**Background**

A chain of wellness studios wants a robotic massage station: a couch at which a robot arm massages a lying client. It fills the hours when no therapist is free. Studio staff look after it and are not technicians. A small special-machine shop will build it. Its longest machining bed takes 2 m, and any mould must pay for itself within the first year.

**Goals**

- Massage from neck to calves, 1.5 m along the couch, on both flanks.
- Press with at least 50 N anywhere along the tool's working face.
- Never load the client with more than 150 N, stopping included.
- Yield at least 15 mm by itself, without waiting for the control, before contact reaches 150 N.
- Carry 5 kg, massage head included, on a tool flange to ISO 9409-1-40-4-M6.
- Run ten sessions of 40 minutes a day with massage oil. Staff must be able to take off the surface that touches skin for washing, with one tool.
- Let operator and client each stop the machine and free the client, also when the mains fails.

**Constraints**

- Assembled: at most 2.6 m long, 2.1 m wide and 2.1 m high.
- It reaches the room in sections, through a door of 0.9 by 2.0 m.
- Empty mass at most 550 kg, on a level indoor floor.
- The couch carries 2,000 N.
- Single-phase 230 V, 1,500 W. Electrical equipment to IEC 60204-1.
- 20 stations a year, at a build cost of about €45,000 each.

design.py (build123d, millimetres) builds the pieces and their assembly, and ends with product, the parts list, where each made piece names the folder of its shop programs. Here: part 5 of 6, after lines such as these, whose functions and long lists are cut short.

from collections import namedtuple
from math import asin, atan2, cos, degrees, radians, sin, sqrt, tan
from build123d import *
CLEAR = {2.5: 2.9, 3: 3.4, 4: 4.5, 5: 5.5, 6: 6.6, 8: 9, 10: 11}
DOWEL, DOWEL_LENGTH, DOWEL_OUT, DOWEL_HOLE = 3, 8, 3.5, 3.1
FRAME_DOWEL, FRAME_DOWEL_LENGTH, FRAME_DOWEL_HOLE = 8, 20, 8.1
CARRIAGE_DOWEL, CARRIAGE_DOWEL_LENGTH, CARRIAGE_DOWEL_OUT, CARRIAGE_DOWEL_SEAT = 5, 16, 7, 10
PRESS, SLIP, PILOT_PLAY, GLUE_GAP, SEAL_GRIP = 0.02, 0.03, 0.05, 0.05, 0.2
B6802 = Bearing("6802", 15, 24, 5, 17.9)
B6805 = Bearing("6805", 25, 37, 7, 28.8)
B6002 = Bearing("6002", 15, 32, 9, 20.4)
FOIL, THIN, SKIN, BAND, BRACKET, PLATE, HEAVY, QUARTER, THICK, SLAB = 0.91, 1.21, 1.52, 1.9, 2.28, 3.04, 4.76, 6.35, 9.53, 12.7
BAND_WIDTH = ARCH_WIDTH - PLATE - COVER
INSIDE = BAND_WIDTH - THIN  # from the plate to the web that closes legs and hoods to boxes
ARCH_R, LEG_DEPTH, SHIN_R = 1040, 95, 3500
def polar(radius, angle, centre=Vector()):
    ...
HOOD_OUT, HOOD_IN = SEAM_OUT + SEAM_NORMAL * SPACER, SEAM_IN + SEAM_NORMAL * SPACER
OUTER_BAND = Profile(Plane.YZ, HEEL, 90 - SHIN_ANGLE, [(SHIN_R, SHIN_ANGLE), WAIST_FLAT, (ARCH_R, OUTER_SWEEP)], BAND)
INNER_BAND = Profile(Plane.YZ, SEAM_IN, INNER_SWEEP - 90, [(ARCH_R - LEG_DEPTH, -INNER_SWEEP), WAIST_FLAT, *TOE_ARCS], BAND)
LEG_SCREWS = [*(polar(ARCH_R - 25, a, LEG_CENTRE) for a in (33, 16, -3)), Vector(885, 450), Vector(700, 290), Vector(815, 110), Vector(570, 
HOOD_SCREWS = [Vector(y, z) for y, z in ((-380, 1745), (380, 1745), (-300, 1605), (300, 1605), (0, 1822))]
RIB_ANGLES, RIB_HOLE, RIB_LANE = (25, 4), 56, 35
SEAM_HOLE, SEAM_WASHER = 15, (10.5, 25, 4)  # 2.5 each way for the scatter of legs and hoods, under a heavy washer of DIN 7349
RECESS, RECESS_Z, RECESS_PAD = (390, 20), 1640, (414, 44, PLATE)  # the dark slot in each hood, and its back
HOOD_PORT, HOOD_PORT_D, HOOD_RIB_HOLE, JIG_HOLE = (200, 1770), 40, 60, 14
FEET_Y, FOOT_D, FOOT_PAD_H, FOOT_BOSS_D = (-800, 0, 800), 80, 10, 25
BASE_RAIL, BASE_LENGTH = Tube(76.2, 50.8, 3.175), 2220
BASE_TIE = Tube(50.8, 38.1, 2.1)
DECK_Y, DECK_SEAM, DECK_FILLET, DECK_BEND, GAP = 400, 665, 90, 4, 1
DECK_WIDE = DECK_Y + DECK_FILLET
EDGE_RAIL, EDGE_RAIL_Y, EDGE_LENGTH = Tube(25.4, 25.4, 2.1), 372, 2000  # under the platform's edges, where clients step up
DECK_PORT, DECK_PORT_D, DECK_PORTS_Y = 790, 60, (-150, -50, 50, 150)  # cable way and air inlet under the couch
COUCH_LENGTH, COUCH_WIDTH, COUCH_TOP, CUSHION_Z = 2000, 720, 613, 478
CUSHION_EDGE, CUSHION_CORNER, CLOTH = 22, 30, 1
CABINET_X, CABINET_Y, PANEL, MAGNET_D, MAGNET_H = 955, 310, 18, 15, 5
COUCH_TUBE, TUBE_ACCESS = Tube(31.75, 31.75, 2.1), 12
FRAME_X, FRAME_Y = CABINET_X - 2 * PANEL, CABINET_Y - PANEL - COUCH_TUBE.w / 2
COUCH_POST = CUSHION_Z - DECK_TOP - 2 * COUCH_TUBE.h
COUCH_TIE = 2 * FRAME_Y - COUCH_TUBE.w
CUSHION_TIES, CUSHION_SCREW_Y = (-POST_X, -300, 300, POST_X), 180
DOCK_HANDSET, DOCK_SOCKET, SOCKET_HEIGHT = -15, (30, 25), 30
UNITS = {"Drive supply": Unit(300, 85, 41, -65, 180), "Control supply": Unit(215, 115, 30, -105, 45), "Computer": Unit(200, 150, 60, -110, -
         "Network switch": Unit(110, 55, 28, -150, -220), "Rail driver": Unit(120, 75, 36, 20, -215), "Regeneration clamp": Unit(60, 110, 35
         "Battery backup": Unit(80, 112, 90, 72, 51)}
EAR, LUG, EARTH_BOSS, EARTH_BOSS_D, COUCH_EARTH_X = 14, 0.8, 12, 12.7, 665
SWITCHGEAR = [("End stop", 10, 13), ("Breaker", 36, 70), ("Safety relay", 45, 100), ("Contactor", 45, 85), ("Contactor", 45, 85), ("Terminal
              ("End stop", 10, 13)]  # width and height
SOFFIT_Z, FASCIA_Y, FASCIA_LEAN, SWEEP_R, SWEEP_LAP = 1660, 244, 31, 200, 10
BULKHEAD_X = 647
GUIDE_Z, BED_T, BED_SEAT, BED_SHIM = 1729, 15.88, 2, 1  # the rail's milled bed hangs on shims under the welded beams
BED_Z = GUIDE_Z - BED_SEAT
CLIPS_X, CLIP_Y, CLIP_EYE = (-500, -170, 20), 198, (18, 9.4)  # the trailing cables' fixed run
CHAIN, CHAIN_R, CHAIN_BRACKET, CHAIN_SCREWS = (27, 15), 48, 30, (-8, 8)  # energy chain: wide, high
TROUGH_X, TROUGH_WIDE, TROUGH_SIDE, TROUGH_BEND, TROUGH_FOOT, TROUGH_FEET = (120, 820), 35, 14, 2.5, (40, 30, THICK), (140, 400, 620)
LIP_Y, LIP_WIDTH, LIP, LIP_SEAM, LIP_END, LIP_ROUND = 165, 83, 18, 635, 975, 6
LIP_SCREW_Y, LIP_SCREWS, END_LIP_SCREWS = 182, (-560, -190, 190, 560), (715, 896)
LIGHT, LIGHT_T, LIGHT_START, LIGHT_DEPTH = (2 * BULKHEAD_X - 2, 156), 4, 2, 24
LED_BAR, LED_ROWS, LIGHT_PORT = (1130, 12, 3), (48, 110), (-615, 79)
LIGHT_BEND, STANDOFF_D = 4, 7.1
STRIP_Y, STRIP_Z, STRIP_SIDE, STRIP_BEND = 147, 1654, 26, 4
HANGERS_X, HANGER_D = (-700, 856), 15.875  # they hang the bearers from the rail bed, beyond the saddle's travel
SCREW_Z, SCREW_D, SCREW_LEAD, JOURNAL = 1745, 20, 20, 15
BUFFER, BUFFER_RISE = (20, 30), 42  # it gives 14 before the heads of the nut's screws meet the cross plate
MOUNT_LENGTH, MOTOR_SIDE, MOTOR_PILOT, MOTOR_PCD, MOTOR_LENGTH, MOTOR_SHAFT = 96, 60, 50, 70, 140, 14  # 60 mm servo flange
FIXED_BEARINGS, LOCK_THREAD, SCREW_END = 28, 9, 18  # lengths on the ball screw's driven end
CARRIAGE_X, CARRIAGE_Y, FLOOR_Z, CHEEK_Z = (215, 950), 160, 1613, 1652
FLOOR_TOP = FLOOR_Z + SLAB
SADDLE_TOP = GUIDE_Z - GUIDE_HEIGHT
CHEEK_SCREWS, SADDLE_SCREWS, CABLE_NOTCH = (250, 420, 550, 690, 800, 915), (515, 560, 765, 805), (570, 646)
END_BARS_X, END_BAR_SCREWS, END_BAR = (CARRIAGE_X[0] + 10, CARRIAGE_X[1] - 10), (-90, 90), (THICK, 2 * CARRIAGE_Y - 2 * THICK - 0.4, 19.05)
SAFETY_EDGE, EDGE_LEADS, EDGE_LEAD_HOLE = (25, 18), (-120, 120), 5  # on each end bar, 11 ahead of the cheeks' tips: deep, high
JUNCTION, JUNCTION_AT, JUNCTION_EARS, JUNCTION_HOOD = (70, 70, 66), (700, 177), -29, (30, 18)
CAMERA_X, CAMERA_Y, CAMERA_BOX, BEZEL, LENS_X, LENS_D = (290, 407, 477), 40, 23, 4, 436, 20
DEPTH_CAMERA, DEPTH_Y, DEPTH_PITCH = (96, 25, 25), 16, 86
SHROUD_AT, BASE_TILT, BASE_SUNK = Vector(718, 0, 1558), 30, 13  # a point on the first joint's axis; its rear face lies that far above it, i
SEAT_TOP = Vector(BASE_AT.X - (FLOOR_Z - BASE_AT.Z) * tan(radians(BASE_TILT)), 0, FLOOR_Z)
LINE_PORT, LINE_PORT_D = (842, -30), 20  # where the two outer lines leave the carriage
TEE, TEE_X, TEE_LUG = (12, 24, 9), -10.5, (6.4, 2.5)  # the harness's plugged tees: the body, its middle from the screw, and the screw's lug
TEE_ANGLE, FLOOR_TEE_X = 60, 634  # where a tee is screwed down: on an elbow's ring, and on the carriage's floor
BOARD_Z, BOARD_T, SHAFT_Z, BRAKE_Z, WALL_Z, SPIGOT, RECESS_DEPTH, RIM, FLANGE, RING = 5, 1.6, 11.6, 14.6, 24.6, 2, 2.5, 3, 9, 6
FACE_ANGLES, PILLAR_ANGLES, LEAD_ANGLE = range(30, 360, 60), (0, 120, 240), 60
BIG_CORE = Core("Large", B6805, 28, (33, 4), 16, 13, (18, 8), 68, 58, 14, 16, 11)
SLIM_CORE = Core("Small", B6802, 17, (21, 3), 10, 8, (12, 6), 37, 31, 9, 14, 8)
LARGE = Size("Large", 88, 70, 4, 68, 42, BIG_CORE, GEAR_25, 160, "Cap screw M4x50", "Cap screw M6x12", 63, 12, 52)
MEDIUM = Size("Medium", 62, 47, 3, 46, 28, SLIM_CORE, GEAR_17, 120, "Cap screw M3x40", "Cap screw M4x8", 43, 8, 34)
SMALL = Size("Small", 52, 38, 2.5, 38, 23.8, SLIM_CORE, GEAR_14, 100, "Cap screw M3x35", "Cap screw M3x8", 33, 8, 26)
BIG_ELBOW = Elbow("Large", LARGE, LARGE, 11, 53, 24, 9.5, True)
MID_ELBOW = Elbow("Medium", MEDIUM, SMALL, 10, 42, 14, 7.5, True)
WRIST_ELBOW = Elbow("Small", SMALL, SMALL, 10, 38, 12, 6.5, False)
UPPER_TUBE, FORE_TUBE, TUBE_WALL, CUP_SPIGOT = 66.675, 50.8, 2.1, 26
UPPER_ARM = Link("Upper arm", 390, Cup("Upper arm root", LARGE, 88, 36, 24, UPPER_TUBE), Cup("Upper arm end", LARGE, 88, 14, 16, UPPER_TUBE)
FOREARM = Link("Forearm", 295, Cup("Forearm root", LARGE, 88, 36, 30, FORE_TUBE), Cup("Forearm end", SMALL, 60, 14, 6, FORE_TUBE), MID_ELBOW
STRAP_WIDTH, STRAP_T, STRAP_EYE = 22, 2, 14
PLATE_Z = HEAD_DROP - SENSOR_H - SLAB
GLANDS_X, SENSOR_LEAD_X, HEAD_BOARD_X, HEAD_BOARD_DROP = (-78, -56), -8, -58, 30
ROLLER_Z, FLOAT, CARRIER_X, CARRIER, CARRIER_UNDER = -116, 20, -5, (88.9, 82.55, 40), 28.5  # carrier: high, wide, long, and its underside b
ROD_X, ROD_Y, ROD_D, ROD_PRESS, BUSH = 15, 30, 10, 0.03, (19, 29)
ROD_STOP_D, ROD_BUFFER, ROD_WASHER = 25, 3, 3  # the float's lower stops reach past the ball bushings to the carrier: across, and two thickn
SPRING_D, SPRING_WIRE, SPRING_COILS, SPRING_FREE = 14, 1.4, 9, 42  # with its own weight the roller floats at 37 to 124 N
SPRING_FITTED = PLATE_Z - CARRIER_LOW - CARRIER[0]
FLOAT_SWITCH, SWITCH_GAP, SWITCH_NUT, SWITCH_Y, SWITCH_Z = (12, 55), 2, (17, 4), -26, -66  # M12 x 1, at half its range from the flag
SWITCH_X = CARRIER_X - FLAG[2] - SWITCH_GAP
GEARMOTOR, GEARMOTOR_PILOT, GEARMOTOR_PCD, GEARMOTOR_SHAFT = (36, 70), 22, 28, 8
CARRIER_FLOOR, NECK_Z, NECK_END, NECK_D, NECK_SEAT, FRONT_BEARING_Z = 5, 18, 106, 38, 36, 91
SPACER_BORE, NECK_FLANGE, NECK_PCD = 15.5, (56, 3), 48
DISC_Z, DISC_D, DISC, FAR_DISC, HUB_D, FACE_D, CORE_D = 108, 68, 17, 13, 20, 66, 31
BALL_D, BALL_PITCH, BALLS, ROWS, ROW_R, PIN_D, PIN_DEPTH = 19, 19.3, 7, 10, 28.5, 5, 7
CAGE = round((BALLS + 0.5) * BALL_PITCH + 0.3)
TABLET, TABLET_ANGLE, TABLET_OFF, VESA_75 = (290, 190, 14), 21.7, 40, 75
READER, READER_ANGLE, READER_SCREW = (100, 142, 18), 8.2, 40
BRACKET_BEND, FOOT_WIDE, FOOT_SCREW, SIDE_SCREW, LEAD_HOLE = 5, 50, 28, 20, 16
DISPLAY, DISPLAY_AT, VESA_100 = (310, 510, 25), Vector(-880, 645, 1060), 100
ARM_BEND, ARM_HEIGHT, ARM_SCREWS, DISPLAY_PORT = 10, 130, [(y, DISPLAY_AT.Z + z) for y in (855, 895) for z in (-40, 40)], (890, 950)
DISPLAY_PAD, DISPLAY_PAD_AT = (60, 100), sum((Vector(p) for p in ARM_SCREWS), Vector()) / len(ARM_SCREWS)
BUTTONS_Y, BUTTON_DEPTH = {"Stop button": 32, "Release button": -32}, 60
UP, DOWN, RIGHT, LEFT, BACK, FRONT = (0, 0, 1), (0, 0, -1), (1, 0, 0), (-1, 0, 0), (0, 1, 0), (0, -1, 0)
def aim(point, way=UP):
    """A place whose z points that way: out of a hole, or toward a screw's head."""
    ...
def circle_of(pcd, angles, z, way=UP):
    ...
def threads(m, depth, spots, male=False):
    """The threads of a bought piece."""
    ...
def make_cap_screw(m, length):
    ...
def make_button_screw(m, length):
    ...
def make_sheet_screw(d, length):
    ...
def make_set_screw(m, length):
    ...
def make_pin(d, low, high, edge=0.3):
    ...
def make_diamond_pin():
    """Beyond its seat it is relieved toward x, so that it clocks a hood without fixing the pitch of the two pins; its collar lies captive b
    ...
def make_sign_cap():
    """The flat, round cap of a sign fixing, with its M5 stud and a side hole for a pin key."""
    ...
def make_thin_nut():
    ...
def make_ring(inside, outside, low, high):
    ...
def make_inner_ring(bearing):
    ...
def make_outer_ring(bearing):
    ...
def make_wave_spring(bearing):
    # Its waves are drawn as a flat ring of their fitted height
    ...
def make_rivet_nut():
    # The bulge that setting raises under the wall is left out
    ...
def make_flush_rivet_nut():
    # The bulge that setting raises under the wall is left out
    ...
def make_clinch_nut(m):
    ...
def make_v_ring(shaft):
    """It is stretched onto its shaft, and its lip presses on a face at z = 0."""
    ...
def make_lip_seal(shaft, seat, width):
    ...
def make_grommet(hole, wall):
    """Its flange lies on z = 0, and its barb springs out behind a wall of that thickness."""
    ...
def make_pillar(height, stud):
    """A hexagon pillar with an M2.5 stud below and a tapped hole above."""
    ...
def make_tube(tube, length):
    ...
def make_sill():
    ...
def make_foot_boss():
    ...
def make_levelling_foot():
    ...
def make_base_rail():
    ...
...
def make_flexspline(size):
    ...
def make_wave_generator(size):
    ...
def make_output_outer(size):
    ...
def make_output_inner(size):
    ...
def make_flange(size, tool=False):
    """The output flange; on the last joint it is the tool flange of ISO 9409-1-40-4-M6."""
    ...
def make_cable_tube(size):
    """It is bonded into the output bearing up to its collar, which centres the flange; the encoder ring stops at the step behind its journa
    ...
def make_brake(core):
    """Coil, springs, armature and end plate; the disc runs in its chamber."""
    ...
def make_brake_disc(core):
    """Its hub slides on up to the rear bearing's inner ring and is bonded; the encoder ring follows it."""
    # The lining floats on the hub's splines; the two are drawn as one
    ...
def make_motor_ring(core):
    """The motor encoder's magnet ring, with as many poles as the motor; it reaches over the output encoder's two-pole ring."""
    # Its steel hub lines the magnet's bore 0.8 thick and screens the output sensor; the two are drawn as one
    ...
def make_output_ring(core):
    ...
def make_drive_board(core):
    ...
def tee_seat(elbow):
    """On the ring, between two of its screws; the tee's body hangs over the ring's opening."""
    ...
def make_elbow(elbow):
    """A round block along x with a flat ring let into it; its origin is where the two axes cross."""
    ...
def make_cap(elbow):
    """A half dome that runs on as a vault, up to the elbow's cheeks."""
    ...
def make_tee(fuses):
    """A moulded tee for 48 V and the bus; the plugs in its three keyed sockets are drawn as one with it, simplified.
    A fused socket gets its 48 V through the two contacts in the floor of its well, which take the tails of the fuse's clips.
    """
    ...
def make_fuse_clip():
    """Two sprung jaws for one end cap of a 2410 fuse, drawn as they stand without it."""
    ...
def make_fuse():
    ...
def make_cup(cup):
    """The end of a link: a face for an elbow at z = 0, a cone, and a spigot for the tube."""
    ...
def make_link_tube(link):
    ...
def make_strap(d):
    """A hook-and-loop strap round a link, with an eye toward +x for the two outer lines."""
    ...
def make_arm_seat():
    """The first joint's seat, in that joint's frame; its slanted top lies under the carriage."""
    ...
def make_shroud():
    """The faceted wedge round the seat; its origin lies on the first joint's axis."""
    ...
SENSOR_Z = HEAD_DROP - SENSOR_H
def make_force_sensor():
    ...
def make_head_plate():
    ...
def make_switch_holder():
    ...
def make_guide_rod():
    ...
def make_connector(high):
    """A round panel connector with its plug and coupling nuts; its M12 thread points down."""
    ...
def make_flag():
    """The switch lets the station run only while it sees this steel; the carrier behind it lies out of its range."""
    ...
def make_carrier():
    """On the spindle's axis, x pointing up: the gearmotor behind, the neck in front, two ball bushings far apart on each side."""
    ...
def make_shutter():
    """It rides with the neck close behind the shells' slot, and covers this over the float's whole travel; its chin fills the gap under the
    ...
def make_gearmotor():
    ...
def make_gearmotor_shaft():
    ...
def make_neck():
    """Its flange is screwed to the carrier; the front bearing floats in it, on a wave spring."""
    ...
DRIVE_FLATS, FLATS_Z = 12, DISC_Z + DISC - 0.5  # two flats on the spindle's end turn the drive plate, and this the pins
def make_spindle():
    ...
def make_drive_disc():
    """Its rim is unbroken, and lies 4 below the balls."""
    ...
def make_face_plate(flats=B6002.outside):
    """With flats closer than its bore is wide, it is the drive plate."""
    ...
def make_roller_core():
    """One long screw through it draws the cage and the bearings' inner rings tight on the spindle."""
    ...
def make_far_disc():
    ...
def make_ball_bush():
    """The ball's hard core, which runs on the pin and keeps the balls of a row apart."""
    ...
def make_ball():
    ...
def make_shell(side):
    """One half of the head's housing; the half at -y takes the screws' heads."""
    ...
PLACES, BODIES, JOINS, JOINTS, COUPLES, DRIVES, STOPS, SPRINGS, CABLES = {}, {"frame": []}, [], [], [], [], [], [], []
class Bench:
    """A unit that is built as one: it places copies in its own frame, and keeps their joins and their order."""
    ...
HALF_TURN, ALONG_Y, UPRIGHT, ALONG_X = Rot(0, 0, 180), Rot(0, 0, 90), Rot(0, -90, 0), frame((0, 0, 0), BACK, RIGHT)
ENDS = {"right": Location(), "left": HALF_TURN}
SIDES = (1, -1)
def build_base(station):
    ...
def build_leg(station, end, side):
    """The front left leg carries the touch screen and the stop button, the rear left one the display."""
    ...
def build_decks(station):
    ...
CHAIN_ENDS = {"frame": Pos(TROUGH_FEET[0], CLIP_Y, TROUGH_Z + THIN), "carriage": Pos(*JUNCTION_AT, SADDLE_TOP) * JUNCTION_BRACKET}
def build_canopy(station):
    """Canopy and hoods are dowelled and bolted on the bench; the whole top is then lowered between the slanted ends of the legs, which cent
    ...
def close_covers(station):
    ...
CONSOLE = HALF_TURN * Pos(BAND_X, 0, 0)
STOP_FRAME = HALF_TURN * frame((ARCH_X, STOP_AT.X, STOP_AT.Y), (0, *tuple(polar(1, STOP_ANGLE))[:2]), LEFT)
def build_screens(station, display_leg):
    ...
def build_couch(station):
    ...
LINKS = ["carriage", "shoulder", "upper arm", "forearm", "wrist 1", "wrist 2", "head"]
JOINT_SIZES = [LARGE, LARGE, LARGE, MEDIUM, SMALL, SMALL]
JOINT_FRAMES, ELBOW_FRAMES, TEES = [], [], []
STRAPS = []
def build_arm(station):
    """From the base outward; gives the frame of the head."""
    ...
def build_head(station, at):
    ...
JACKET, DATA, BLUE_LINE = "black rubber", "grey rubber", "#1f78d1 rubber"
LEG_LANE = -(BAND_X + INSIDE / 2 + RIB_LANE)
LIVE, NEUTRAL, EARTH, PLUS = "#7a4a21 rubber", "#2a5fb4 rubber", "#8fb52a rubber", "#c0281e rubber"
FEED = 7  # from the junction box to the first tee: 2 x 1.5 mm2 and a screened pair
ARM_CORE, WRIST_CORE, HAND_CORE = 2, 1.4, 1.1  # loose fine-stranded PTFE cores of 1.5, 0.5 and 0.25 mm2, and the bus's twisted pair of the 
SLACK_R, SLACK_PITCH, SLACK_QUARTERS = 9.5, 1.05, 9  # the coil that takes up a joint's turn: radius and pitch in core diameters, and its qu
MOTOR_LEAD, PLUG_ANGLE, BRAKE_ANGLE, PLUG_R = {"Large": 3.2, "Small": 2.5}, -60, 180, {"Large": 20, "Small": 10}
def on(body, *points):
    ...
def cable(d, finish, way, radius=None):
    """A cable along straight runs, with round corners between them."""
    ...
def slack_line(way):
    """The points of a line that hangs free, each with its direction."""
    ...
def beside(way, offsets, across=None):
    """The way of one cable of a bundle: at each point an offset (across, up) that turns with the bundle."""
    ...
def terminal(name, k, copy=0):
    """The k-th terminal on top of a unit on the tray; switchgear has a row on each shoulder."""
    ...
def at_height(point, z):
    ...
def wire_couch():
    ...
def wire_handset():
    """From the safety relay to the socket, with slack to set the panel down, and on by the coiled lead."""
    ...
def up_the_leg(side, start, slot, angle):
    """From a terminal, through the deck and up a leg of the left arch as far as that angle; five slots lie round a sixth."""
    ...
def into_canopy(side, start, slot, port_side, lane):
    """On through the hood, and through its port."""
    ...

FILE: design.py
def wire_arches():
    for side, turn in zip(SIDES, ENDS.values()):
        def lit(x, s, depth):
            return (turn * on_fascia(x * side, s, depth)).position

        x, s, face, end = *LIGHT_PORT, LIGHT_DEPTH - SKIN - LED_BAR[2] / 2, LED_BAR[0] / 2
        cable(3, JACKET, into_canopy(side, terminal("Terminal block", 2 + side), 2, side, 0) +
              on("frame", (-BULKHEAD_X - 60, side * 205, 1755), lit(x, s, 85), lit(x, s, 10), lit(-end - 20, LED_ROWS[0], face - 4), lit(-end, LED_ROWS[0], face)))
        cable(3, JACKET, on("frame", *(lit(end + out, row, face - lift) for out, row, lift in ((0, LED_ROWS[0], 0), (26, LED_ROWS[0], 3), (26, LED_ROWS[1], 3), (0, LED_ROWS[1], 0)))))
    motor_x, under = CROSS_AT[0] - MOUNT_LENGTH - MOTOR_LENGTH, BED_Z - 6
    for side, d, finish, k in ((1, 7, JACKET, 4), (-1, 5, DATA, 5)):
        cable(d, finish, into_canopy(side, terminal("Rail driver", k), 1, side, 3) +
              on("frame", (-895, side * 175, under), (-890, side * 10, under), (motor_x, side * 10, under)))
    # Power and data run along the light box's ledge, and then in an energy chain that rolls in its trough and carries them up to the junction box
    fixed, moving = ((at * Pos(CHAIN_BRACKET / 2, 0, CHAIN[1] / 2)).position for at in CHAIN_ENDS.values())
    turn_x, low, hood_x = moving.X + CHAIN_BRACKET, SOFFIT_Z + 1 + CLIP_EYE[1] / 2, JUNCTION_AT[0] - JUNCTION[0] / 2 + JUNCTION_HOOD[0]

    def loop(y, end):
        points = [(turn_x, y, fixed.Z), (turn_x + CHAIN_R, y, fixed.Z + CHAIN_R), (turn_x, y, moving.Z), (end, y, moving.Z)]
        return [["carriage", Vector(p), Vector(way)] for p, way in zip(points, (RIGHT, UP, LEFT, LEFT))]

    for side, d, finish, start, lane in ((1, 9, JACKET, terminal("Terminal block", 5), 1), (-1, 7, DATA, terminal("Computer", 5), 2)):
        y = CLIP_Y + (8 - d / 2) * side
        cable(d, finish, into_canopy(side, start, 0, 1, lane) + on("frame", (-800, y, low), (CLIPS_X[-1] + 30, y, low), (TROUGH_X[0] - 15, y, fixed.Z), (fixed.X, y, fixed.Z)))
        CABLES[-1]["through"] += loop(y, hood_x)
    # The chain's links are drawn as one strand of their height
    CABLES.append({"d": CHAIN[1], "finish": "#1c1d20 plastic", "through": [["frame", fixed, Vector(RIGHT)], *loop(CLIP_Y, moving.X)]})
    for slot, angle, d, depth, k in ((3, TABLET_ANGLE, 5, TABLET_OFF, 7), (4, READER_ANGLE, 4, 0, 9)):
        at = CONSOLE * on_band(angle)
        cable(d, DATA, up_the_leg(-1, terminal("Computer", k), slot, int(angle) - 3) + on("frame", (at * Pos(0, 0, -50)).position, (at * Pos(0, 0, depth)).position))
    y, z = DISPLAY_PORT
    back, button, release = Vector(DISPLAY_AT.X, DISPLAY_AT.Y, z), *((STOP_FRAME * Pos(0, v, BAND - BUTTON_DEPTH)).position for v in BUTTONS_Y.values())
    cable(6, DATA, up_the_leg(1, terminal("Computer", 11), 3, -3) + on("frame", (-1080, y, z), (back.X, y, z), back))
    cable(4, JACKET, up_the_leg(-1, terminal("Safety relay", 4), 5, 4) + on("frame", (LEG_LANE, button.Y, button.Z), button))
    cable(3, JACKET, on("frame", button, button - Vector(20, 0, 0), release - Vector(20, 0, 0), release))


def from_junction(k):
    """Out of the junction box, down through the cheek's notch and in under the soffit strip."""
    x, z, y, low = CABLE_NOTCH[0] + 8 + 9 * k, SADDLE_TOP + 58 - 8 * k, CARRIAGE_Y - 1.5, FLOOR_TOP + 18
    return on("carriage", (JUNCTION_AT[0] - JUNCTION[0] / 2, y, z), (x, y, z), (x, y, low), (x, y - 60, low))


def wire_carriage():
    tops = [Vector(DEPTH_X + 30, y, UNDER_Z + DEPTH_CAMERA[2]) for y in (-DEPTH_Y, DEPTH_Y)] + [Vector(LENS_X, 0, THERMAL_Z + 30)]
    for k, top in enumerate(tops):
        cable(3, DATA, from_junction(k)[:-1] + on("carriage", (from_junction(k)[-1][1].X, 70 + 8 * k, STRIP_Z - 9), at_height(top, STRIP_Z - 9), top))
    # The two safety edges lie in series, and the second carries the resistor that ends the line
    out, z, (front, rear) = from_junction(6)[:-1], FLOOR_TOP + END_BAR[2] / 2, EDGE_LEADS
    left, right = (at.position.X for at in SAFETY_EDGES)
    x = out[-1][1].X
    cable(3, JACKET, out + on("carriage", (x, rear + 22, out[-1][1].Z), (x, rear, z), (left, rear, z)))
    cable(3, JACKET, on("carriage", (left, front, z), (right, front, z)))


def cores(d, way, across, radius=None):
    """Three loose cores side by side: 48 V, 0 V and the bus's twisted pair. Their contacts are clicked into the plugs after threading."""
    for lane, finish in zip((-1, 0, 1), (PLUS, JACKET, DATA)):
        cable(d, finish, beside(way, [(1.1 * d * lane, 0)] * len(way), across), radius)


def slack_coil(k, d, angle):
    """Two and a half loose turns in the recess of joint k's output flange; half a turn of the joint winds them in or out by a quarter of their radius."""
    at, r = JOINT_FRAMES[k] * Pos(0, 0, JOINT_SIZES[k].length - RECESS_DEPTH + 0.6 * d) * Rot(0, 0, angle), SLACK_R * d
    turns = [polar(r * sqrt(2), 45 + 90 * n, Vector(0, 0, SLACK_PITCH * d * n / 4)) for n in range(SLACK_QUARTERS + 1)]
    return on(LINKS[k + 1], *((at * Pos(p)).position for p in ((0, 0, 0), (r, 0, 0), *turns, (-r, 0, turns[-1].Z), (0, 0, turns[-1].Z))))


def wire_joints():
    """The trunk runs through the hollow shafts in plugged lengths, from tee to tee; a stub with a service loop feeds each board, and J6 ends the line.

    Where two tees lie close on either side of a joint (J1, J4, J5) the length has a slack coil; J2 and J3 twist 500 or more of loose core.
    """
    def plug(k, z, share=1.0):
        return LINKS[k], (JOINT_FRAMES[k] * Pos(polar(share * PLUG_R[JOINT_SIZES[k].core.name], PLUG_ANGLE, Vector(0, 0, z)))).position

    def in_elbow(n, *point):
        _, at, body = ELBOW_FRAMES[n]
        return body, (at * Pos(*point)).position

    def from_end(tee, side, out):
        body, at = tee
        return on(body, *((at * Pos(TEE_X, side * y, TEE[2] / 2)).position for y in (TEE[1] / 2, TEE[1] / 2 + out)))

    def from_top(tee, d, axis_x):
        """Up from the top socket, and over to the joint's axis."""
        body, at = tee
        return on(body, *((at * Pos(x, 0, TEE[2] + up)).position for x, up in ((TEE_X, 0), (TEE_X, 5 * d), (-axis_x, 5 * d))))

    def over_ring(tee, d, elbow):
        return from_top(tee, d, tee_seat(elbow).position.dot(polar(1, TEE_ANGLE)))

    def up(tee):
        return tee[1].z_axis.direction

    def along(tee):
        return tee[1].y_axis.direction

    floor, shoulder, elbow, forearm, wrist = TEES
    out, z = from_junction(3), FLOOR_TOP + TEE[2] / 2
    cable(FEED, JACKET, out[:-1] + on("carriage", (out[-1][1].X, 95, z + 10), (510, 95, z), (510, 42, z)) + from_end(floor, -1, 30)[::-1])
    axis_x = SEAT_TOP.X - (SLAB + TEE[2] + 5 * ARM_CORE) * tan(radians(BASE_TILT)) - FLOOR_TEE_X
    cores(ARM_CORE, [*from_top(floor, ARM_CORE, axis_x), *slack_coil(0, ARM_CORE, 90), in_elbow(0, 33, 0, 0), *from_end(shoulder, -1, 6)[::-1]], along(floor), SLACK_R * ARM_CORE)
    cores(ARM_CORE, [*over_ring(shoulder, ARM_CORE, BIG_ELBOW), in_elbow(1, 0, 0, 0), in_elbow(2, 33, 0, 0), *from_end(elbow, -1, 6)[::-1]], along(shoulder), SLACK_R * ARM_CORE)
    cores(WRIST_CORE, [*over_ring(elbow, WRIST_CORE, BIG_ELBOW), in_elbow(3, 0, 0, 0), *from_end(forearm, -1, 14)[::-1]], along(elbow), SLACK_R * WRIST_CORE)
    cores(WRIST_CORE, [*over_ring(forearm, WRIST_CORE, MID_ELBOW), *slack_coil(3, WRIST_CORE, 180 - TEE_ANGLE), *over_ring(wrist, WRIST_CORE, MID_ELBOW)[::-1]], along(forearm),
          SLACK_R * WRIST_CORE)
    cores(HAND_CORE, [*from_end(wrist, -1, 14), *slack_coil(4, HAND_CORE, 90), in_elbow(6, WRIST_ELBOW.ring.d / 2 - 4, 0, 0), in_elbow(6, 8, 8, 10), plug(5, -20), plug(5, BOARD_Z)],
          up(wrist), SLACK_R * HAND_CORE)
    cores(WRIST_CORE, [*from_end(floor, 1, 10), *on("carriage", (FLOOR_TEE_X + 18, -24, z + 12)), plug(0, -85, 0.35), plug(0, -18, 0.35), plug(0, -4), plug(0, BOARD_Z)], up(floor))
    for k, n, tee, d, out in ((1, 0, shoulder, WRIST_CORE, 7), (2, 2, elbow, WRIST_CORE, 7), (3, 4, forearm, HAND_CORE, 4)):
        ring, sink = ELBOW_FRAMES[n][0].ring, ELBOW_FRAMES[n][0].sink
        cores(d, [*from_end(tee, 1, out), in_elbow(n, -0.3 * ring.d, 0, 0.2 * ring.d), plug(k, -sink - 0.2 * ring.d), plug(k, BOARD_Z)], up(tee))
    round_the_back = [in_elbow(5, *p) for p in ((-18, 0, 12), (-5, -14, 12), (14, -8, 6), (27, 2, 4), (37, 2, 4))]
    cores(HAND_CORE, [*from_end(wrist, 1, 4), *round_the_back, plug(4, 0), plug(4, BOARD_Z)], up(wrist))
    for k, size in enumerate(JOINT_SIZES):
        for d, angle, end in ((MOTOR_LEAD[size.core.name], LEAD_ANGLE, size.stator_z), (1.5, BRAKE_ANGLE, BRAKE_Z)):
            cable(d, JACKET, on(LINKS[k], *((JOINT_FRAMES[k] * circle_of(size.core.board_pcd, [angle], z)[0]).position for z in (BOARD_Z + BOARD_T, end))))


# Where the two outer lines hang between their straps, and their loops over the wrist; 610 of line at the shoulder and 480 at the elbow,
# whose straps draw apart to 440 and 360 at the most
SHOULDER_SLACK = [(826, -62, 1535), (805, -112, 1490), (808, -128, 1410), (822, -132, 1335), (838, -152, 1300), (836, -182, 1335), (828, -186, 1395), (842, -186, 1425)]
ELBOW_SLACK = [(864, -254, 1190), (850, -260, 1110), (836, -250, 1045), (814, -224, 1025), (795, -204, 1065), (785, -188, 1122)]
WRIST_SLACK = [(745, -185, 1285), (775, -200, 1338), (781, -232, 1365), (761, -267, 1351), (738, -285, 1317), (702, -282, 1291)]
LOOPS = {"Power connector": [(626, -300, 1289), (605, -272, 1314), (594, -282, 1368), (574, -320, 1416), (546, -343, 1424), (514, -347, 1375), (502, -347, 1300)],
         "Data connector": [(622, -306, 1289), (596, -278, 1310), (576, -286, 1356), (546, -320, 1386), (508, -343, 1381), (471, -347, 1337), (467, -347, 1280)]}


def wire_head(head_at):
    """The two outer lines run by the straps to the head, with a loop of slack at each joint."""
    def head(*point):
        return (head_at * Pos(*point)).position

    def eye(k, d, across, along):
        return (STRAPS[k] * Pos(d / 2 + STRAP_T + STRAP_EYE / 2 - 1, across, along)).position

    for k, (d, finish, name, high) in enumerate(((5, BLUE_LINE, "Data connector", 44), (4, JACKET, "Power connector", 40))):
        across, out = 2.4 * (1 - 2 * k), from_junction(4 + k)
        port, top = Vector(LINE_PORT[0], LINE_PORT[1] + 1.5 * across, FLOOR_TOP + 20), head(GLANDS_X[k], 0, SENSOR_Z + high)
        cable(d, finish, out + on("carriage", port, at_height(port, UNDER_Z - 10)))
        apart = Vector(0, 2 * across, 0)
        way = [*on("carriage", at_height(port, UNDER_Z), at_height(port, UNDER_Z - 40)), *on("shoulder", *(Vector(p) + apart for p in SHOULDER_SLACK)),
               *on("upper arm", *(eye(0, UPPER_TUBE, across, along) for along in (-70, -20, 20, 70))), *on("upper arm", *(Vector(p) + apart for p in ELBOW_SLACK)),
               *on("forearm", *(eye(1, FORE_TUBE, across, along) for along in (-18, 18, 60))), *on("wrist 1", *(Vector(p) + apart for p in WRIST_SLACK)),
               *on("wrist 1", *(eye(2, SMALL.d + 2, across, along) for along in (-6, 14)), *LOOPS[name][:2]), *on("wrist 2", *LOOPS[name][2:5]),
               *on("head", *LOOPS[name][5:], top, at_height(top, top.Z - 30))]
        CABLES[-1]["through"] += slack_line(way)
    board_z, inner = PLATE_Z - HEAD_BOARD_DROP, SENSOR_Z - 10
    board = head_at * Pos(HEAD_BOARD_X, 0, board_z) * ALONG_Y
    plug, pads = (board * Pos(polar(PLUG_R["Small"], -PLUG_ANGLE))).position, (board * Pos(polar(SLIM_CORE.board_pcd / 2, -LEAD_ANGLE, Vector(0, 0, -BOARD_T)))).position
    cable(3, JACKET, on("head", head(GLANDS_X[1], 0, inner), head(GLANDS_X[1], 0, inner - 8), at_height(plug, plug.Z + 10), plug))
    cable(2.5, DATA, on("head", head(GLANDS_X[0], 0, inner), head(GLANDS_X[0], 0, inner - 13), head(HEAD_BOARD_X, -4, inner - 13), head(SENSOR_LEAD_X, 0, inner - 13), head(SENSOR_LEAD_X, 0, SENSOR_Z)))
    x, z = GLANDS_X[0] + 2, inner - 13
    cable(2, DATA, on("head", head(SWITCH_X - FLOAT_SWITCH[1], SWITCH_Y, SWITCH_Z), head(x, SWITCH_Y, SWITCH_Z), head(x, SWITCH_Y, z), head(x, -2.4, z), head(x, -2.4, inner)))
    # The motor's lead leaves its side, and rolls with the float in a loop beside it, clear of the shells' bosses
    rear, turn, y, z = CARRIER_X - GEARMOTOR[1] + 7, CARRIER_X - 10, GEARMOTOR[0] / 2 + 13, board_z - 18
    cable(3, JACKET, on("head", pads, at_height(pads, head(0, 0, z).Z), head(HEAD_BOARD_X + 13, y, z), head(turn, y, z)) +
          on("float", head(turn, y, ROLLER_Z), head(rear, y, ROLLER_Z), head(rear, GEARMOTOR[0] / 2, ROLLER_Z)))


# Supply rails and what they reach:
#   230 V 10 A   inlet with switch, fuses and filter > breaker > drive supply; no mains leaves the couch, whose panels all need a tool.
#   Earth        inlet > its own screw on the tray > supply, converter, the couch frame, and the base with the gantry that is bolted to it.
#   48 V 33 A    drive supply > battery backup > converter, and both contactors > fused terminals > regeneration clamp, rail driver (motor cable with
#                the brake's pair, encoder cable), and by the trailing power cable > junction box > 16 A fuse > trunk from tee to tee > a stub to each
#                joint's board (J1 to J3 7 A, J4 to J6 2.5 A at peak; the controller holds their sum under 16 A, and arm, rail and roller together to 950 W).
#                The trunk is 1.5 mm2 as far as the elbow tee. Wherever a thinner core begins, its fuse sits in the tee that it leaves:
#                7 A > 0.5 mm2 on each stub to J1, J2 and J3, and on the trunk from the elbow tee to the wrist tee;
#                3 A > 0.25 mm2 > 3 A plug on each lead to J4, J5 and J6.
#                Each board drives its motor (three-core lead) and its brake (two-core lead), both soldered on, and reads both encoder rings.
#                Junction box > 3 A fuse > black line > the head's board > roller motor (2.5 A at peak).
#   24 V 13 A    converter > fused terminals > computer, switch, safety relay, fan and LED bars; screens by the computer's leads;
#                by the trailing power cable > junction box > cameras and safety edges, and blue line > force sensor and float switch.
#   Data         computer > trailing data cable > junction box: gigabit Ethernet to its switch, and on to the cameras and the force sensor;
#                one CAN channel along the trunk, with the safety relay on it too, and a second to the head's board.
#                Each ends in 120 ohms: the solder jumper is closed on J6's board and on the head's, and open on the others.
#   Stops        the safety relay's eight inputs: stop button; client's handset; float switch, which is on only while it sees its steel flag, so that
#                107 N on the roller, a lost flag or a cut lead all stop; the force sensor's own limit outputs, 110 N in any direction on roller or
#                shells; safety edges (these three by the trailing power cable and the terminals); the rail driver's limit output; the computer's
#                watchdog pulse; and the release. Every stop halts rail and roller at once, and the relay itself sends the lift-off telegram on the
#                arm's bus: each board runs the 40 of lift that it keeps stored, with no need of the computer. After half a second the relay opens
#                both contactors and the rail driver's safe torque off. Without 48 V all brakes close.
#   Release      while the release button under the stop button, or the one on the handset, is held, the relay bridges the float switch, the force
#                limit and the watchdog, closes the contactors and sends only the lift-off, at 20 mm/s. It works on the battery too.
#   Mains loss   the backup's contact tells the computer, which lifts off and parks on the battery.
#   Force        the controller holds the moment about J5 and J6 to their rated 14 N m: 72 N on the roller's middle, 54 N on its outermost balls, and a little more by the head's own weight.
#                Each board gives a stop when its two encoders show more than 110 N against its link. With a client on the couch the rail driver's
#                safely limited torque and speed hold the rail to 140 N and 250 mm/s, and to 100 mm/s over the last 100 before each hood,
#                where the safety edges stop it within their 11 of lead.
# A cable of several cores is drawn as one, to one of its terminals
def wire(head_at):
    wire_couch()
    wire_handset()
    wire_arches()
    wire_carriage()
    wire_joints()
    wire_head(head_at)


def build_station():
    station = Bench("station")
    build_base(station)
    legs = {(end, side): build_leg(station, end, side) for end in ENDS for side in SIDES}
    build_decks(station)
    build_canopy(station)
    head_at = build_arm(station)
    build_head(station, head_at)
    build_couch(station)
    build_screens(station, legs["left", -1])
    close_covers(station)
    wire(head_at)
    return station.steps, head_at


def copies(name, shape):
    return [at * shape for at in PLACES[name]]


WHITE, CREAM, BLACK, GREY = "#f3f4f4 paint", "#ebe8d4 paint", "#1c1d20 paint", "#4a4b4f paint"
STEEL, SHEET, ALLOY, STAINLESS = "mild steel S235", "steel DC01", "aluminium 6061-T6", "stainless steel 303"


def made(folder, material, finish, **more):
    return {"folder": folder, "material": material, "finish": finish, **more}


def bought(name, material, finish, grams, **more):
    return {"bought": name, "material": material, "finish": finish, "grams": grams, **more}


def pose(seconds, rail, angles, lift, turns):
    return {"move": {"rail": rail, **{f"J{k + 1}": a for k, a in enumerate(angles)}, "float": lift, "roller": 360 * turns}, "seconds": seconds}


if __name__ == "__main__":
    order, head_at = build_station()
    assembly = Compound(children=[
        *copies("Sill", make_sill()),  # Sill
        *copies("Foot boss", make_foot_boss()),  # Foot boss
        *copies("Levelling foot", make_levelling_foot()),  # Levelling foot
        *copies("Base rail", make_base_rail()),  # Base rail
        *copies("Flush rivet nut", make_flush_rivet_nut()),  # Flush rivet nut
        *copies("Rivet nut", make_rivet_nut()),  # Rivet nut
        *copies("Earth boss", make_ring(4, EARTH_BOSS_D, 0, EARTH_BOSS)),  # Earth boss
        *copies("Base tie", make_tube(BASE_TIE, 2 * FRAME_Y - BASE_RAIL.w)),  # Base tie
        *copies("Outrigger", make_outrigger()),  # Outrigger
        *copies("Edge rail", make_tube(EDGE_RAIL, EDGE_LENGTH)),  # Edge rail
        *copies("Shoe", make_shoe()),  # Shoe
        *copies("Middle deck", make_middle_deck()),  # Middle deck
        *copies("End deck", make_end_deck()),  # End deck
        *copies("Skirt", make_skirt()),  # Skirt
        *copies("End skirt", make_flat(2 * DECK_WIDE, BASE_RAIL.h, BAND)),  # End skirt
        *copies("Leg plate", make_leg_plate()),  # Leg plate
        *copies("Display leg plate", make_display_leg_plate()),  # Display leg plate
        *copies("Console leg plate", make_console_leg_plate()),  # Console leg plate
        *copies("Outer band", make_band(OUTER_BAND)),  # Outer band
        *copies("Console band", make_console_band()),  # Console band
        *copies("Inner band", make_band(INNER_BAND)),  # Inner band
        *copies("Leg rib", make_flat(LEG_DEPTH - 2 * BAND - 0.1, INSIDE, BAND, RIB_HOLE, [(0, -RIB_LANE), (0, RIB_LANE)])),  # Leg rib
        *copies("Foot pad", make_foot_pad()),  # Foot pad
        *copies("Display pad", make_flat(*DISPLAY_PAD, THICK, 5, [(y - DISPLAY_PAD_AT.X, z - DISPLAY_PAD_AT.Y) for y, z in ARM_SCREWS])),  # Display pad
        *copies("Leg flange", make_leg_flange()),  # Leg flange
        *copies("Leg web", make_leg_web()),  # Leg web
        *copies("Web nut", make_clinch_nut(5)),  # Web nut
        *copies("Frame dowel", make_pin(FRAME_DOWEL, 0, FRAME_DOWEL_LENGTH, 0.8)),  # Frame dowel
        *copies("Diamond pin", make_diamond_pin()),  # Diamond pin
        *copies("Seam washer", make_ring(*SEAM_WASHER[:2], 0, SEAM_WASHER[2])),  # Seam washer
        *copies("Seam spacer", make_seam_spacer()),  # Seam spacer
        *copies("Hood flange", make_hood_flange()),  # Hood flange

        *copies("Beam pad", make_beam_pad()),  # Beam pad
        *copies("Hood rib", make_hood_rib()),  # Hood rib
        *copies("Hood web", make_hood_web()),  # Hood web
        *copies("Leg cover", make_arch_cover(leg_outline(), LEG_SCREWS)),  # Leg cover
        *copies("Hood cover", make_arch_cover(hood_outline(ARCH_R), HOOD_SCREWS)),  # Hood cover
        *copies("Hood plate", make_hood_plate()),  # Hood plate
        *copies("Hood soffit", make_flat(BAND_WIDTH, 2 * HOOD_IN.X, BAND)),  # Hood soffit
        *copies("Hood roof", make_hood_roof()),  # Hood roof
        *copies("Sweep", make_sweep()),  # Sweep
        *copies("Mirrored sweep", make_mirrored_sweep()),  # Mirrored sweep
        *copies("Hood floor", make_hood_floor()),  # Hood floor
        *copies("Recess pad", make_flat(*RECESS_PAD)),  # Recess pad
        *copies("Beam", make_beam()),  # Beam
        *copies("Beam flange", make_beam_flange()),  # Beam flange
        *copies("Cable clip", make_cable_clip()),  # Cable clip
        *copies("Trough foot", make_trough_foot()),  # Trough foot
        *copies("Chain trough", make_trough()),  # Chain trough
        *copies("Chain bracket", make_chain_bracket()),  # Chain bracket
        *copies("Rail bed", make_rail_bed()),  # Rail bed
        *copies("Bed shim", make_ring(6.4, 24, 0, BED_SHIM)),  # Bed shim
        *copies("Cross plate", make_cross_plate()),  # Cross plate
        *copies("Bulkhead", make_bulkhead()),  # Bulkhead
        *copies("Light box", make_light_box()),  # Light box
        *copies("Light standoff", make_ring(5, STANDOFF_D, 0, LIGHT_DEPTH - LIGHT_T)),  # Light standoff
        *copies("LED bar", make_flat(*LED_BAR)),  # LED bar
        *copies("Light panel", make_light_panel()),  # Light panel
        *copies("Middle roof", make_middle_roof()),  # Middle roof
        *copies("Middle lip", make_lip(2 * LIP_SEAM, LIP_SCREWS)),  # Middle lip
        *copies("End lip", make_lip(LIP_END - LIP_SEAM - GAP, [x - END_LIP_X for x in END_LIP_SCREWS])),  # End lip
        *copies("Soffit strip", make_soffit_strip(-1)),  # Soffit strip
        *copies("Short soffit strip", make_soffit_strip(1)),  # Short soffit strip
        *copies("Strip bearer", make_bearer()),  # Strip bearer
        *copies("Bearer hanger", make_ring(CLEAR[6], HANGER_D, 0, HANGER_LENGTH)),  # Bearer hanger
        *copies("Guide", make_guide()),  # Guide
        *copies("Guide block", make_guide_block()),  # Guide block
        *copies("Ball screw", make_ball_screw()),  # Ball screw
        *copies("Screw lock nut", make_lock_nut()),  # Screw lock nut
        *copies("Ball nut", make_ball_nut()),  # Ball nut
        *copies("Nut block", make_nut_block()),  # Nut block
        *copies("Fixed support", make_screw_support(True)),  # Fixed support
        *copies("Fixed support ring", make_ring(JOURNAL - PRESS, 24.1, 0, FIXED_BEARINGS)),  # Fixed support ring
        *copies("Floating support", make_screw_support(False)),  # Floating support
        *copies("Floating support ring", make_ring(JOURNAL - PRESS, 24.1, 0, 13)),  # Floating support ring
        *copies("Coupling", make_coupling()),  # Coupling
        *copies("Rail motor", make_rail_motor()),  # Rail motor
        *copies("Rail motor shaft", make_pin(MOTOR_SHAFT, MOUNT_LENGTH - 30, MOUNT_LENGTH + 59.9)),  # Rail motor shaft
        *copies("Rail buffer", make_buffer(*BUFFER, 6, 8)),  # Rail buffer
        *copies("Saddle", make_saddle()),  # Saddle
        *copies("Cheek", make_cheek()),  # Cheek
        *copies("Carriage dowel", make_pin(CARRIAGE_DOWEL, 0, CARRIAGE_DOWEL_LENGTH, 0.5)),  # Carriage dowel
        *copies("Carriage floor", make_carriage_floor()),  # Carriage floor
        *copies("Carriage cover", make_carriage_cover()),  # Carriage cover
        *copies("End bar", make_end_bar()),  # End bar
        *copies("Safety edge", make_safety_edge()),  # Safety edge
        *copies("Junction box", make_junction_box()),  # Junction box
        *copies("Camera housing", make_camera_housing()),  # Camera housing
        *copies("Depth camera", make_depth_camera()),  # Depth camera
        *copies("Thermal camera", make_thermal_camera()),  # Thermal camera
        *copies("Arm seat", make_arm_seat()),  # Arm seat
        *copies("Shroud", make_shroud()),  # Shroud
        *copies("Large housing", make_housing(LARGE)),  # Large housing
        *copies("Large stator", make_stator(LARGE)),  # Large stator
        *copies("Large rotor", make_rotor(LARGE)),  # Large rotor
        *copies("Large shield", make_shield(LARGE)),  # Large shield
        *copies("Large circular spline", make_circular_spline(LARGE)),  # Large circular spline
        *copies("Large flexspline", make_flexspline(LARGE)),  # Large flexspline
        *copies("Large wave generator", make_wave_generator(LARGE)),  # Large wave generator
        *copies("Large gear shim", make_gear_shim(LARGE)),  # Large gear shim
        *copies("Large gear case", make_gear_case(LARGE)),  # Large gear case
        *copies("Large output bearing outer", make_output_outer(LARGE)),  # Large output bearing outer
        *copies("Large output bearing inner", make_output_inner(LARGE)),  # Large output bearing inner
        *copies("Large flange", make_flange(LARGE)),  # Large flange
        *copies("Medium housing", make_housing(MEDIUM)),  # Medium housing
        *copies("Medium stator", make_stator(MEDIUM)),  # Medium stator
        *copies("Medium rotor", make_rotor(MEDIUM)),  # Medium rotor
        *copies("Medium shield", make_shield(MEDIUM)),  # Medium shield
        *copies("Medium circular spline", make_circular_spline(MEDIUM)),  # Medium circular spline
        *copies("Medium flexspline", make_flexspline(MEDIUM)),  # Medium flexspline
        *copies("Medium wave generator", make_wave_generator(MEDIUM)),  # Medium wave generator
        *copies("Medium gear shim", make_gear_shim(MEDIUM)),  # Medium gear shim
        *copies("Medium gear case", make_gear_case(MEDIUM)),  # Medium gear case
        *copies("Medium output bearing outer", make_output_outer(MEDIUM)),  # Medium output bearing outer
        *copies("Medium output bearing inner", make_output_inner(MEDIUM)),  # Medium output bearing inner
        *copies("Medium flange", make_flange(MEDIUM)),  # Medium flange
        *copies("Medium cable tube", make_cable_tube(MEDIUM)),  # Medium cable tube
        *copies("Small housing", make_housing(SMALL)),  # Small housing
        *copies("Small stator", make_stator(SMALL)),  # Small stator
        *copies("Small rotor", make_rotor(SMALL)),  # Small rotor
        *copies("Small shield", make_shield(SMALL)),  # Small shield
        *copies("Small circular spline", make_circular_spline(SMALL)),  # Small circular spline
        *copies("Small flexspline", make_flexspline(SMALL)),  # Small flexspline
        *copies("Small wave generator", make_wave_generator(SMALL)),  # Small wave generator
        *copies("Small gear shim", make_gear_shim(SMALL)),  # Small gear shim
        *copies("Small gear case", make_gear_case(SMALL)),  # Small gear case
        *copies("Small output bearing outer", make_output_outer(SMALL)),  # Small output bearing outer
        *copies("Small output bearing inner", make_output_inner(SMALL)),  # Small output bearing inner
        *copies("Small flange", make_flange(SMALL)),  # Small flange
        *copies("Tool flange", make_flange(SMALL, tool=True)),  # Tool flange
        *copies("Large rotor shaft", make_rotor_shaft(LARGE)),  # Large rotor shaft
        *copies("Large cable tube", make_cable_tube(LARGE)),  # Large cable tube
        *copies("Large tube bush", make_tube_bush(BIG_CORE)),  # Large tube bush
        *copies("Large shaft seal", make_lip_seal(BIG_CORE.bearing.bore, *BIG_CORE.seal)),  # Large shaft seal
        *copies("Large V-ring", make_v_ring(BIG_CORE.tube)),  # Large V-ring
        *copies("Large brake", make_brake(BIG_CORE)),  # Large brake
        *copies("Large brake disc", make_brake_disc(BIG_CORE)),  # Large brake disc
        *copies("Large motor encoder ring", make_motor_ring(BIG_CORE)),  # Large motor encoder ring
        *copies("Large output encoder ring", make_output_ring(BIG_CORE)),  # Large output encoder ring
        *copies("Large drive board", make_drive_board(BIG_CORE)),  # Large drive board
        *copies("Small rotor shaft", make_rotor_shaft(SMALL)),  # Small rotor shaft
        *copies("Small cable tube", make_cable_tube(SMALL)),  # Small cable tube
        *copies("Small tube bush", make_tube_bush(SLIM_CORE)),  # Small tube bush
        *copies("Small shaft seal", make_lip_seal(SLIM_CORE.bearing.bore, *SLIM_CORE.seal)),  # Small shaft seal
        *copies("Small V-ring", make_v_ring(SLIM_CORE.tube)),  # Small V-ring
        *copies("Small brake", make_brake(SLIM_CORE)),  # Small brake
        *copies("Small brake disc", make_brake_disc(SLIM_CORE)),  # Small brake disc
        *copies("Small motor encoder ring", make_motor_ring(SLIM_CORE)),  # Small motor encoder ring
        *copies("Small output encoder ring", make_output_ring(SLIM_CORE)),  # Small output encoder ring
        *copies("Small drive board", make_drive_board(SLIM_CORE)),  # Small drive board
        *copies("Wave spring 24", make_wave_spring(B6802)),  # Wave spring 24
        *copies("Bearing 6802 inner", make_inner_ring(B6802)),  # Bearing 6802 inner
        *copies("Bearing 6802 outer", make_outer_ring(B6802)),  # Bearing 6802 outer
        *copies("Wave spring 37", make_wave_spring(B6805)),  # Wave spring 37
        *copies("Bearing 6805 inner", make_inner_ring(B6805)),  # Bearing 6805 inner
        *copies("Bearing 6805 outer", make_outer_ring(B6805)),  # Bearing 6805 outer
        *copies("Wave spring 32", make_wave_spring(B6002)),  # Wave spring 32
        *copies("Bearing 6002 inner", make_inner_ring(B6002)),  # Bearing 6002 inner
        *copies("Bearing 6002 outer", make_outer_ring(B6002)),  # Bearing 6002 outer
        *copies("Joint pillar", make_pillar(BRAKE_Z - BOARD_Z - BOARD_T, 15)),  # Joint pillar
        *copies("Dowel", make_pin(DOWEL, 0, DOWEL_LENGTH)),  # Dowel
        *copies("Large elbow", make_elbow(BIG_ELBOW)),  # Large elbow
        *copies("Large cap", make_cap(BIG_ELBOW)),  # Large cap
        *copies("Medium elbow", make_elbow(MID_ELBOW)),  # Medium elbow
        *copies("Medium cap", make_cap(MID_ELBOW)),  # Medium cap
        *copies("Small elbow", make_elbow(WRIST_ELBOW)),  # Small elbow
        *copies("Small cap", make_cap(WRIST_ELBOW)),  # Small cap
        *copies("Harness tee", make_tee(fuses=1)),  # Harness tee
        *copies("Elbow harness tee", make_tee(fuses=2)),  # Elbow harness tee
        *copies("Wrist harness tee", make_tee(fuses=2)),  # Wrist harness tee
        *copies("Fuse clip", make_fuse_clip()),  # Fuse clip
        *copies("Fuse 7 A", make_fuse()),  # Fuse 7 A
        *copies("Fuse 3 A", make_fuse()),  # Fuse 3 A
        *copies("Upper arm root", make_cup(UPPER_ARM.root)),  # Upper arm root
        *copies("Upper arm end", make_cup(UPPER_ARM.end)),  # Upper arm end
        *copies("Upper arm tube", make_link_tube(UPPER_ARM)),  # Upper arm tube
        *copies("Forearm root", make_cup(FOREARM.root)),  # Forearm root
        *copies("Forearm end", make_cup(FOREARM.end)),  # Forearm end
        *copies("Forearm tube", make_link_tube(FOREARM)),  # Forearm tube
        *copies("Upper arm strap", make_strap(UPPER_TUBE)),  # Upper arm strap
        *copies("Forearm strap", make_strap(FORE_TUBE)),  # Forearm strap
        *copies("Wrist strap", make_strap(SMALL.d)),  # Wrist strap
        *copies("Force sensor", make_force_sensor()),  # Force sensor
        *copies("Head plate", make_head_plate()),  # Head plate
        *copies("Guide rod", make_guide_rod()),  # Guide rod
        *copies("Float stop", make_buffer(10, SPRING_FITTED - FLOAT, 5, 10)),  # Float stop
        *copies("Float switch", make_pin(FLOAT_SWITCH[0], -FLOAT_SWITCH[1], 0, 0.5)),  # Float switch
        *copies("Switch nut", make_thin_nut()),  # Switch nut
        *copies("Switch holder", make_switch_holder()),  # Switch holder
        *copies("Float flag", make_flag()),  # Float flag
        *copies("Data connector", make_connector(44)),  # Data connector
        *copies("Power connector", make_connector(40)),  # Power connector
        *copies("Head pillar", make_pillar(HEAD_BOARD_DROP, 6)),  # Head pillar
        *copies("Float spring", make_ring(SPRING_D - 2 * SPRING_WIRE, SPRING_D, 0, SPRING_FITTED)),  # Float spring
        *copies("Carrier", make_carrier()),  # Carrier
        *copies("Ball bushing", make_ring(ROD_D + 0.04, BUSH[0], 0, BUSH[1])),  # Ball bushing
        *copies("Shutter", make_shutter()),  # Shutter
        *copies("Rod buffer", make_ring(ROD_D, ROD_STOP_D, 0, ROD_BUFFER)),  # Rod buffer
        *copies("Rod washer", make_ring(5.3, ROD_STOP_D, 0, ROD_WASHER)),  # Rod washer
        *copies("Gearmotor", make_gearmotor()),  # Gearmotor
        *copies("Gearmotor shaft", make_gearmotor_shaft()),  # Gearmotor shaft
        *copies("Spindle", make_spindle()),  # Spindle
        *copies("Bearing spacer", make_ring(SPACER_BORE, 19, NECK_Z + B6002.width, FRONT_BEARING_Z)),  # Bearing spacer
        *copies("Neck", make_neck()),  # Neck
        *copies("Neck seal", make_lip_seal(HUB_D, B6002.outside, 5)),  # Neck seal
        *copies("Drive disc", make_drive_disc()),  # Drive disc
        *copies("Face plate", make_face_plate()),  # Face plate
        *copies("Drive plate", make_face_plate(DRIVE_FLATS)),  # Drive plate
        *copies("Roller core", make_roller_core()),  # Roller core
        *copies("Ball pin", make_pin(PIN_D, 0, CAGE + 2 * (BAND + PIN_DEPTH))),  # Ball pin
        *copies("Ball spacer", make_ring(PIN_D + 0.3, 9, 0, BALL_PITCH / 2 - 0.02)),  # Ball spacer
        *copies("Ball bush", make_ball_bush()),  # Ball bush
        *copies("Ball", make_ball()),  # Ball
        *copies("Far disc", make_far_disc()),  # Far disc
        *copies("Front shell", make_shell(-1)),  # Front shell
        *copies("Rear shell", make_shell(1)),  # Rear shell
        *copies("Couch sill", make_couch_sill()),  # Couch sill
        *copies("Couch rail", make_couch_rail()),  # Couch rail
        *copies("Corner post", make_drilled_tube(COUCH_POST, (-100, 100))),  # Corner post
        *copies("Middle post", make_tube(COUCH_TUBE, COUCH_POST)),  # Middle post
        *copies("Couch tie", make_drilled_tube(COUCH_TIE, (-CUSHION_SCREW_Y, CUSHION_SCREW_Y))),  # Couch tie
        *copies("Side panel", make_side_panel()),  # Side panel
        *copies("Rear panel", make_rear_panel()),  # Rear panel
        *copies("Handset panel", make_handset_panel()),  # Handset panel
        *copies("Handset dock", make_handset_dock()),  # Handset dock
        *copies("Handset connector", make_connector(SOCKET_HEIGHT)),  # Handset connector
        *copies("Magnet", make_pin(MAGNET_D, 0, MAGNET_H, 0.15)),  # Magnet
        *copies("End wall", make_end_wall(False)),  # End wall
        *copies("Service wall", make_end_wall(True)),  # Service wall
        *copies("Cushion board", make_cushion_board()),  # Cushion board
        *copies("Cushion foam", make_pad(CLOTH, CUSHION_Z + PANEL)),  # Cushion foam
        *copies("Cushion cover", make_cushion_cover()),  # Cushion cover
        *copies("Tray", make_tray()),  # Tray
        *copies("Drive supply", make_unit(*UNITS["Drive supply"][:3])),  # Drive supply
        *copies("Control supply", make_unit(*UNITS["Control supply"][:3])),  # Control supply
        *copies("Battery backup", make_unit(*UNITS["Battery backup"][:3])),  # Battery backup
        *copies("Computer", make_unit(*UNITS["Computer"][:3])),  # Computer
        *copies("Network switch", make_unit(*UNITS["Network switch"][:3])),  # Network switch
        *copies("Rail driver", make_unit(*UNITS["Rail driver"][:3])),  # Rail driver
        *copies("Regeneration clamp", make_unit(*UNITS["Regeneration clamp"][:3])),  # Regeneration clamp
        *copies("Earth lock washer", make_ring(4.3, 8, 0, LUG)),  # Earth lock washer
        *copies("Earth lug", make_earth_lug()),  # Earth lug
        *copies("Earth screw M4x10", make_cap_screw(4, 10)),  # Earth screw M4x10
        *copies("Light grommet", make_grommet(LEAD_HOLE, SKIN)),  # Light grommet
        *copies("Console grommet", make_grommet(LEAD_HOLE, BRACKET + BAND)),  # Console grommet
        *copies("Display grommet", make_grommet(LEAD_HOLE, PLATE)),  # Display grommet
        *copies("Line grommet", make_grommet(LINE_PORT_D, PLATE)),  # Line grommet
        *copies("Hood grommet", make_grommet(HOOD_PORT_D, PLATE)),  # Hood grommet
        *copies("Deck grommet", make_grommet(DECK_PORT_D, BAND)),  # Deck grommet
        *copies("DIN rail", make_din_rail()),  # DIN rail
        *copies("Breaker", make_din_unit(*SWITCHGEAR[1][1:])),  # Breaker
        *copies("Safety relay", make_din_unit(*SWITCHGEAR[2][1:])),  # Safety relay
        *copies("Contactor", make_din_unit(*SWITCHGEAR[3][1:])),  # Contactor
        *copies("Terminal block", make_din_unit(*SWITCHGEAR[5][1:])),  # Terminal block
        *copies("End stop", make_end_stop(*SWITCHGEAR[0][1:])),  # End stop
        *copies("Fan", make_fan()),  # Fan
        *copies("Fan guard", make_fan_guard()),  # Fan guard
        *copies("Mains inlet", make_mains_inlet()),  # Mains inlet
        *copies("Stop button", make_stop_button()),  # Stop button
        *copies("Release button", make_release_button()),  # Release button
        *copies("Stop button ring", make_ring(22, 30, -7, 0)),  # Stop button ring
        *copies("Stop plate", make_stop_plate()),  # Stop plate
        *copies("Touch screen", make_screen(TABLET, VESA_75)),  # Touch screen
        *copies("Screen foot", make_screen_foot()),  # Screen foot
        *copies("Clinch nut", make_clinch_nut(4)),  # Clinch nut
        *copies("Screen yoke", make_screen_yoke()),  # Screen yoke
        *copies("Card reader", make_card_reader()),  # Card reader
        *copies("Display arm", make_display_arm()),  # Display arm
        *copies("Display", make_screen(DISPLAY, VESA_100)),  # Display
        *copies("Client stop", make_handset()),  # Client stop
        *copies("Button screw M3x8", make_button_screw(3, 8)),  # Button screw M3x8
        *copies("Button screw M3x10", make_button_screw(3, 10)),  # Button screw M3x10
        *copies("Button screw M4x6", make_button_screw(4, 6)),  # Button screw M4x6
        *copies("Button screw M4x8", make_button_screw(4, 8)),  # Button screw M4x8
        *copies("Button screw M4x12", make_button_screw(4, 12)),  # Button screw M4x12
        *copies("Button screw M4x16", make_button_screw(4, 16)),  # Button screw M4x16
        *copies("Sign cap M5x12", make_sign_cap()),  # Sign cap M5x12
        *copies("Button screw M5x16", make_button_screw(5, 16)),  # Button screw M5x16
        *copies("Button screw M5x25", make_button_screw(5, 25)),  # Button screw M5x25
        *copies("Button screw M6x18", make_button_screw(6, 18)),  # Button screw M6x18
        *copies("Button screw M6x30", make_button_screw(6, 30)),  # Button screw M6x30
        *copies("Cap screw M2.5x6", make_cap_screw(2.5, 6)),  # Cap screw M2.5x6
        *copies("Cap screw M2.5x10", make_cap_screw(2.5, 10)),  # Cap screw M2.5x10
        *copies("Cap screw M2.5x12", make_cap_screw(2.5, 12)),  # Cap screw M2.5x12
        *copies("Cap screw M3x8", make_cap_screw(3, 8)),  # Cap screw M3x8
        *copies("Cap screw M3x10", make_cap_screw(3, 10)),  # Cap screw M3x10
        *copies("Cap screw M3x12", make_cap_screw(3, 12)),  # Cap screw M3x12
        *copies("Cap screw M3x35", make_cap_screw(3, 35)),  # Cap screw M3x35
        *copies("Cap screw M3x40", make_cap_screw(3, 40)),  # Cap screw M3x40
        *copies("Cap screw M4x8", make_cap_screw(4, 8)),  # Cap screw M4x8
        *copies("Cap screw M4x10", make_cap_screw(4, 10)),  # Cap screw M4x10
        *copies("Cap screw M4x12", make_cap_screw(4, 12)),  # Cap screw M4x12
        *copies("Cap screw M4x18", make_cap_screw(4, 18)),  # Cap screw M4x18
        *copies("Cap screw M4x20", make_cap_screw(4, 20)),  # Cap screw M4x20
        *copies("Cap screw M4x50", make_cap_screw(4, 50)),  # Cap screw M4x50
        *copies("Cap screw M5x10", make_cap_screw(5, 10)),  # Cap screw M5x10
        *copies("Cap screw M5x16", make_cap_screw(5, 16)),  # Cap screw M5x16
        *copies("Cap screw M5x22", make_cap_screw(5, 22)),  # Cap screw M5x22
        *copies("Cap screw M6x12", make_cap_screw(6, 12)),  # Cap screw M6x12
        *copies("Cap screw M6x16", make_cap_screw(6, 16)),  # Cap screw M6x16
        *copies("Cap screw M6x20", make_cap_screw(6, 20)),  # Cap screw M6x20
        *copies("Cap screw M6x25", make_cap_screw(6, 25)),  # Cap screw M6x25
        *copies("Cap screw M6x60", make_cap_screw(6, 60)),  # Cap screw M6x60
        *copies("Cap screw M6x150", make_cap_screw(6, 150)),  # Cap screw M6x150
        *copies("Cap screw M8x22", make_cap_screw(8, 22)),  # Cap screw M8x22
        *copies("Cap screw M8x25", make_cap_screw(8, 25)),  # Cap screw M8x25
        *copies("Cap screw M8x70", make_cap_screw(8, 70)),  # Cap screw M8x70
        *copies("Cap screw M10x18", make_cap_screw(10, 18)),  # Cap screw M10x18
        *copies("Cap screw M10x30", make_cap_screw(10, 30)),  # Cap screw M10x30
        *copies("Set screw M4x5", make_set_screw(4, 5)),  # Set screw M4x5
        *copies("Set screw M4x6", make_set_screw(4, 6)),  # Set screw M4x6
        *copies("Set screw M4x12", make_set_screw(4, 12)),  # Set screw M4x12
        *copies("Sheet screw 2.9x16", make_sheet_screw(2.9, 16)),  # Sheet screw 2.9x16
        *copies("Sheet screw 4.2x9.5", make_sheet_screw(4.2, 9.5)),  # Sheet screw 4.2x9.5
        *copies("Sheet screw 4.2x13", make_sheet_screw(4.2, 13)),  # Sheet screw 4.2x13
        *copies("Sheet screw 4.2x16", make_sheet_screw(4.2, 16)),  # Sheet screw 4.2x16
        *copies("Sheet screw 4.2x22", make_sheet_screw(4.2, 22)),  # Sheet screw 4.2x22
        *copies("Sheet screw 4.2x38", make_sheet_screw(4.2, 38)),  # Sheet screw 4.2x38
        *copies("Sheet screw 4.8x16", make_sheet_screw(4.8, 16)),  # Sheet screw 4.8x16
        *copies("Sheet screw 4.8x22", make_sheet_screw(4.8, 22)),  # Sheet screw 4.8x22
    ])

    product = {
        "name": "Robotic massage station",
        "yearly": 20,
        "pieces": {
            "Sill": made("sill", STEEL, BLACK),
            "Foot boss": made("foot_boss", STEEL, BLACK),
            "Levelling foot": bought("levelling foot M16 with locking patch, pad 80, 5 kN", "mild steel S235", "#d9a520 paint", 240, threads=threads(16, 44 - FOOT_PAD_H, [aim((0, 0, 44))], male=True)),
            "Base rail": made("base_rail", STEEL, BLACK),
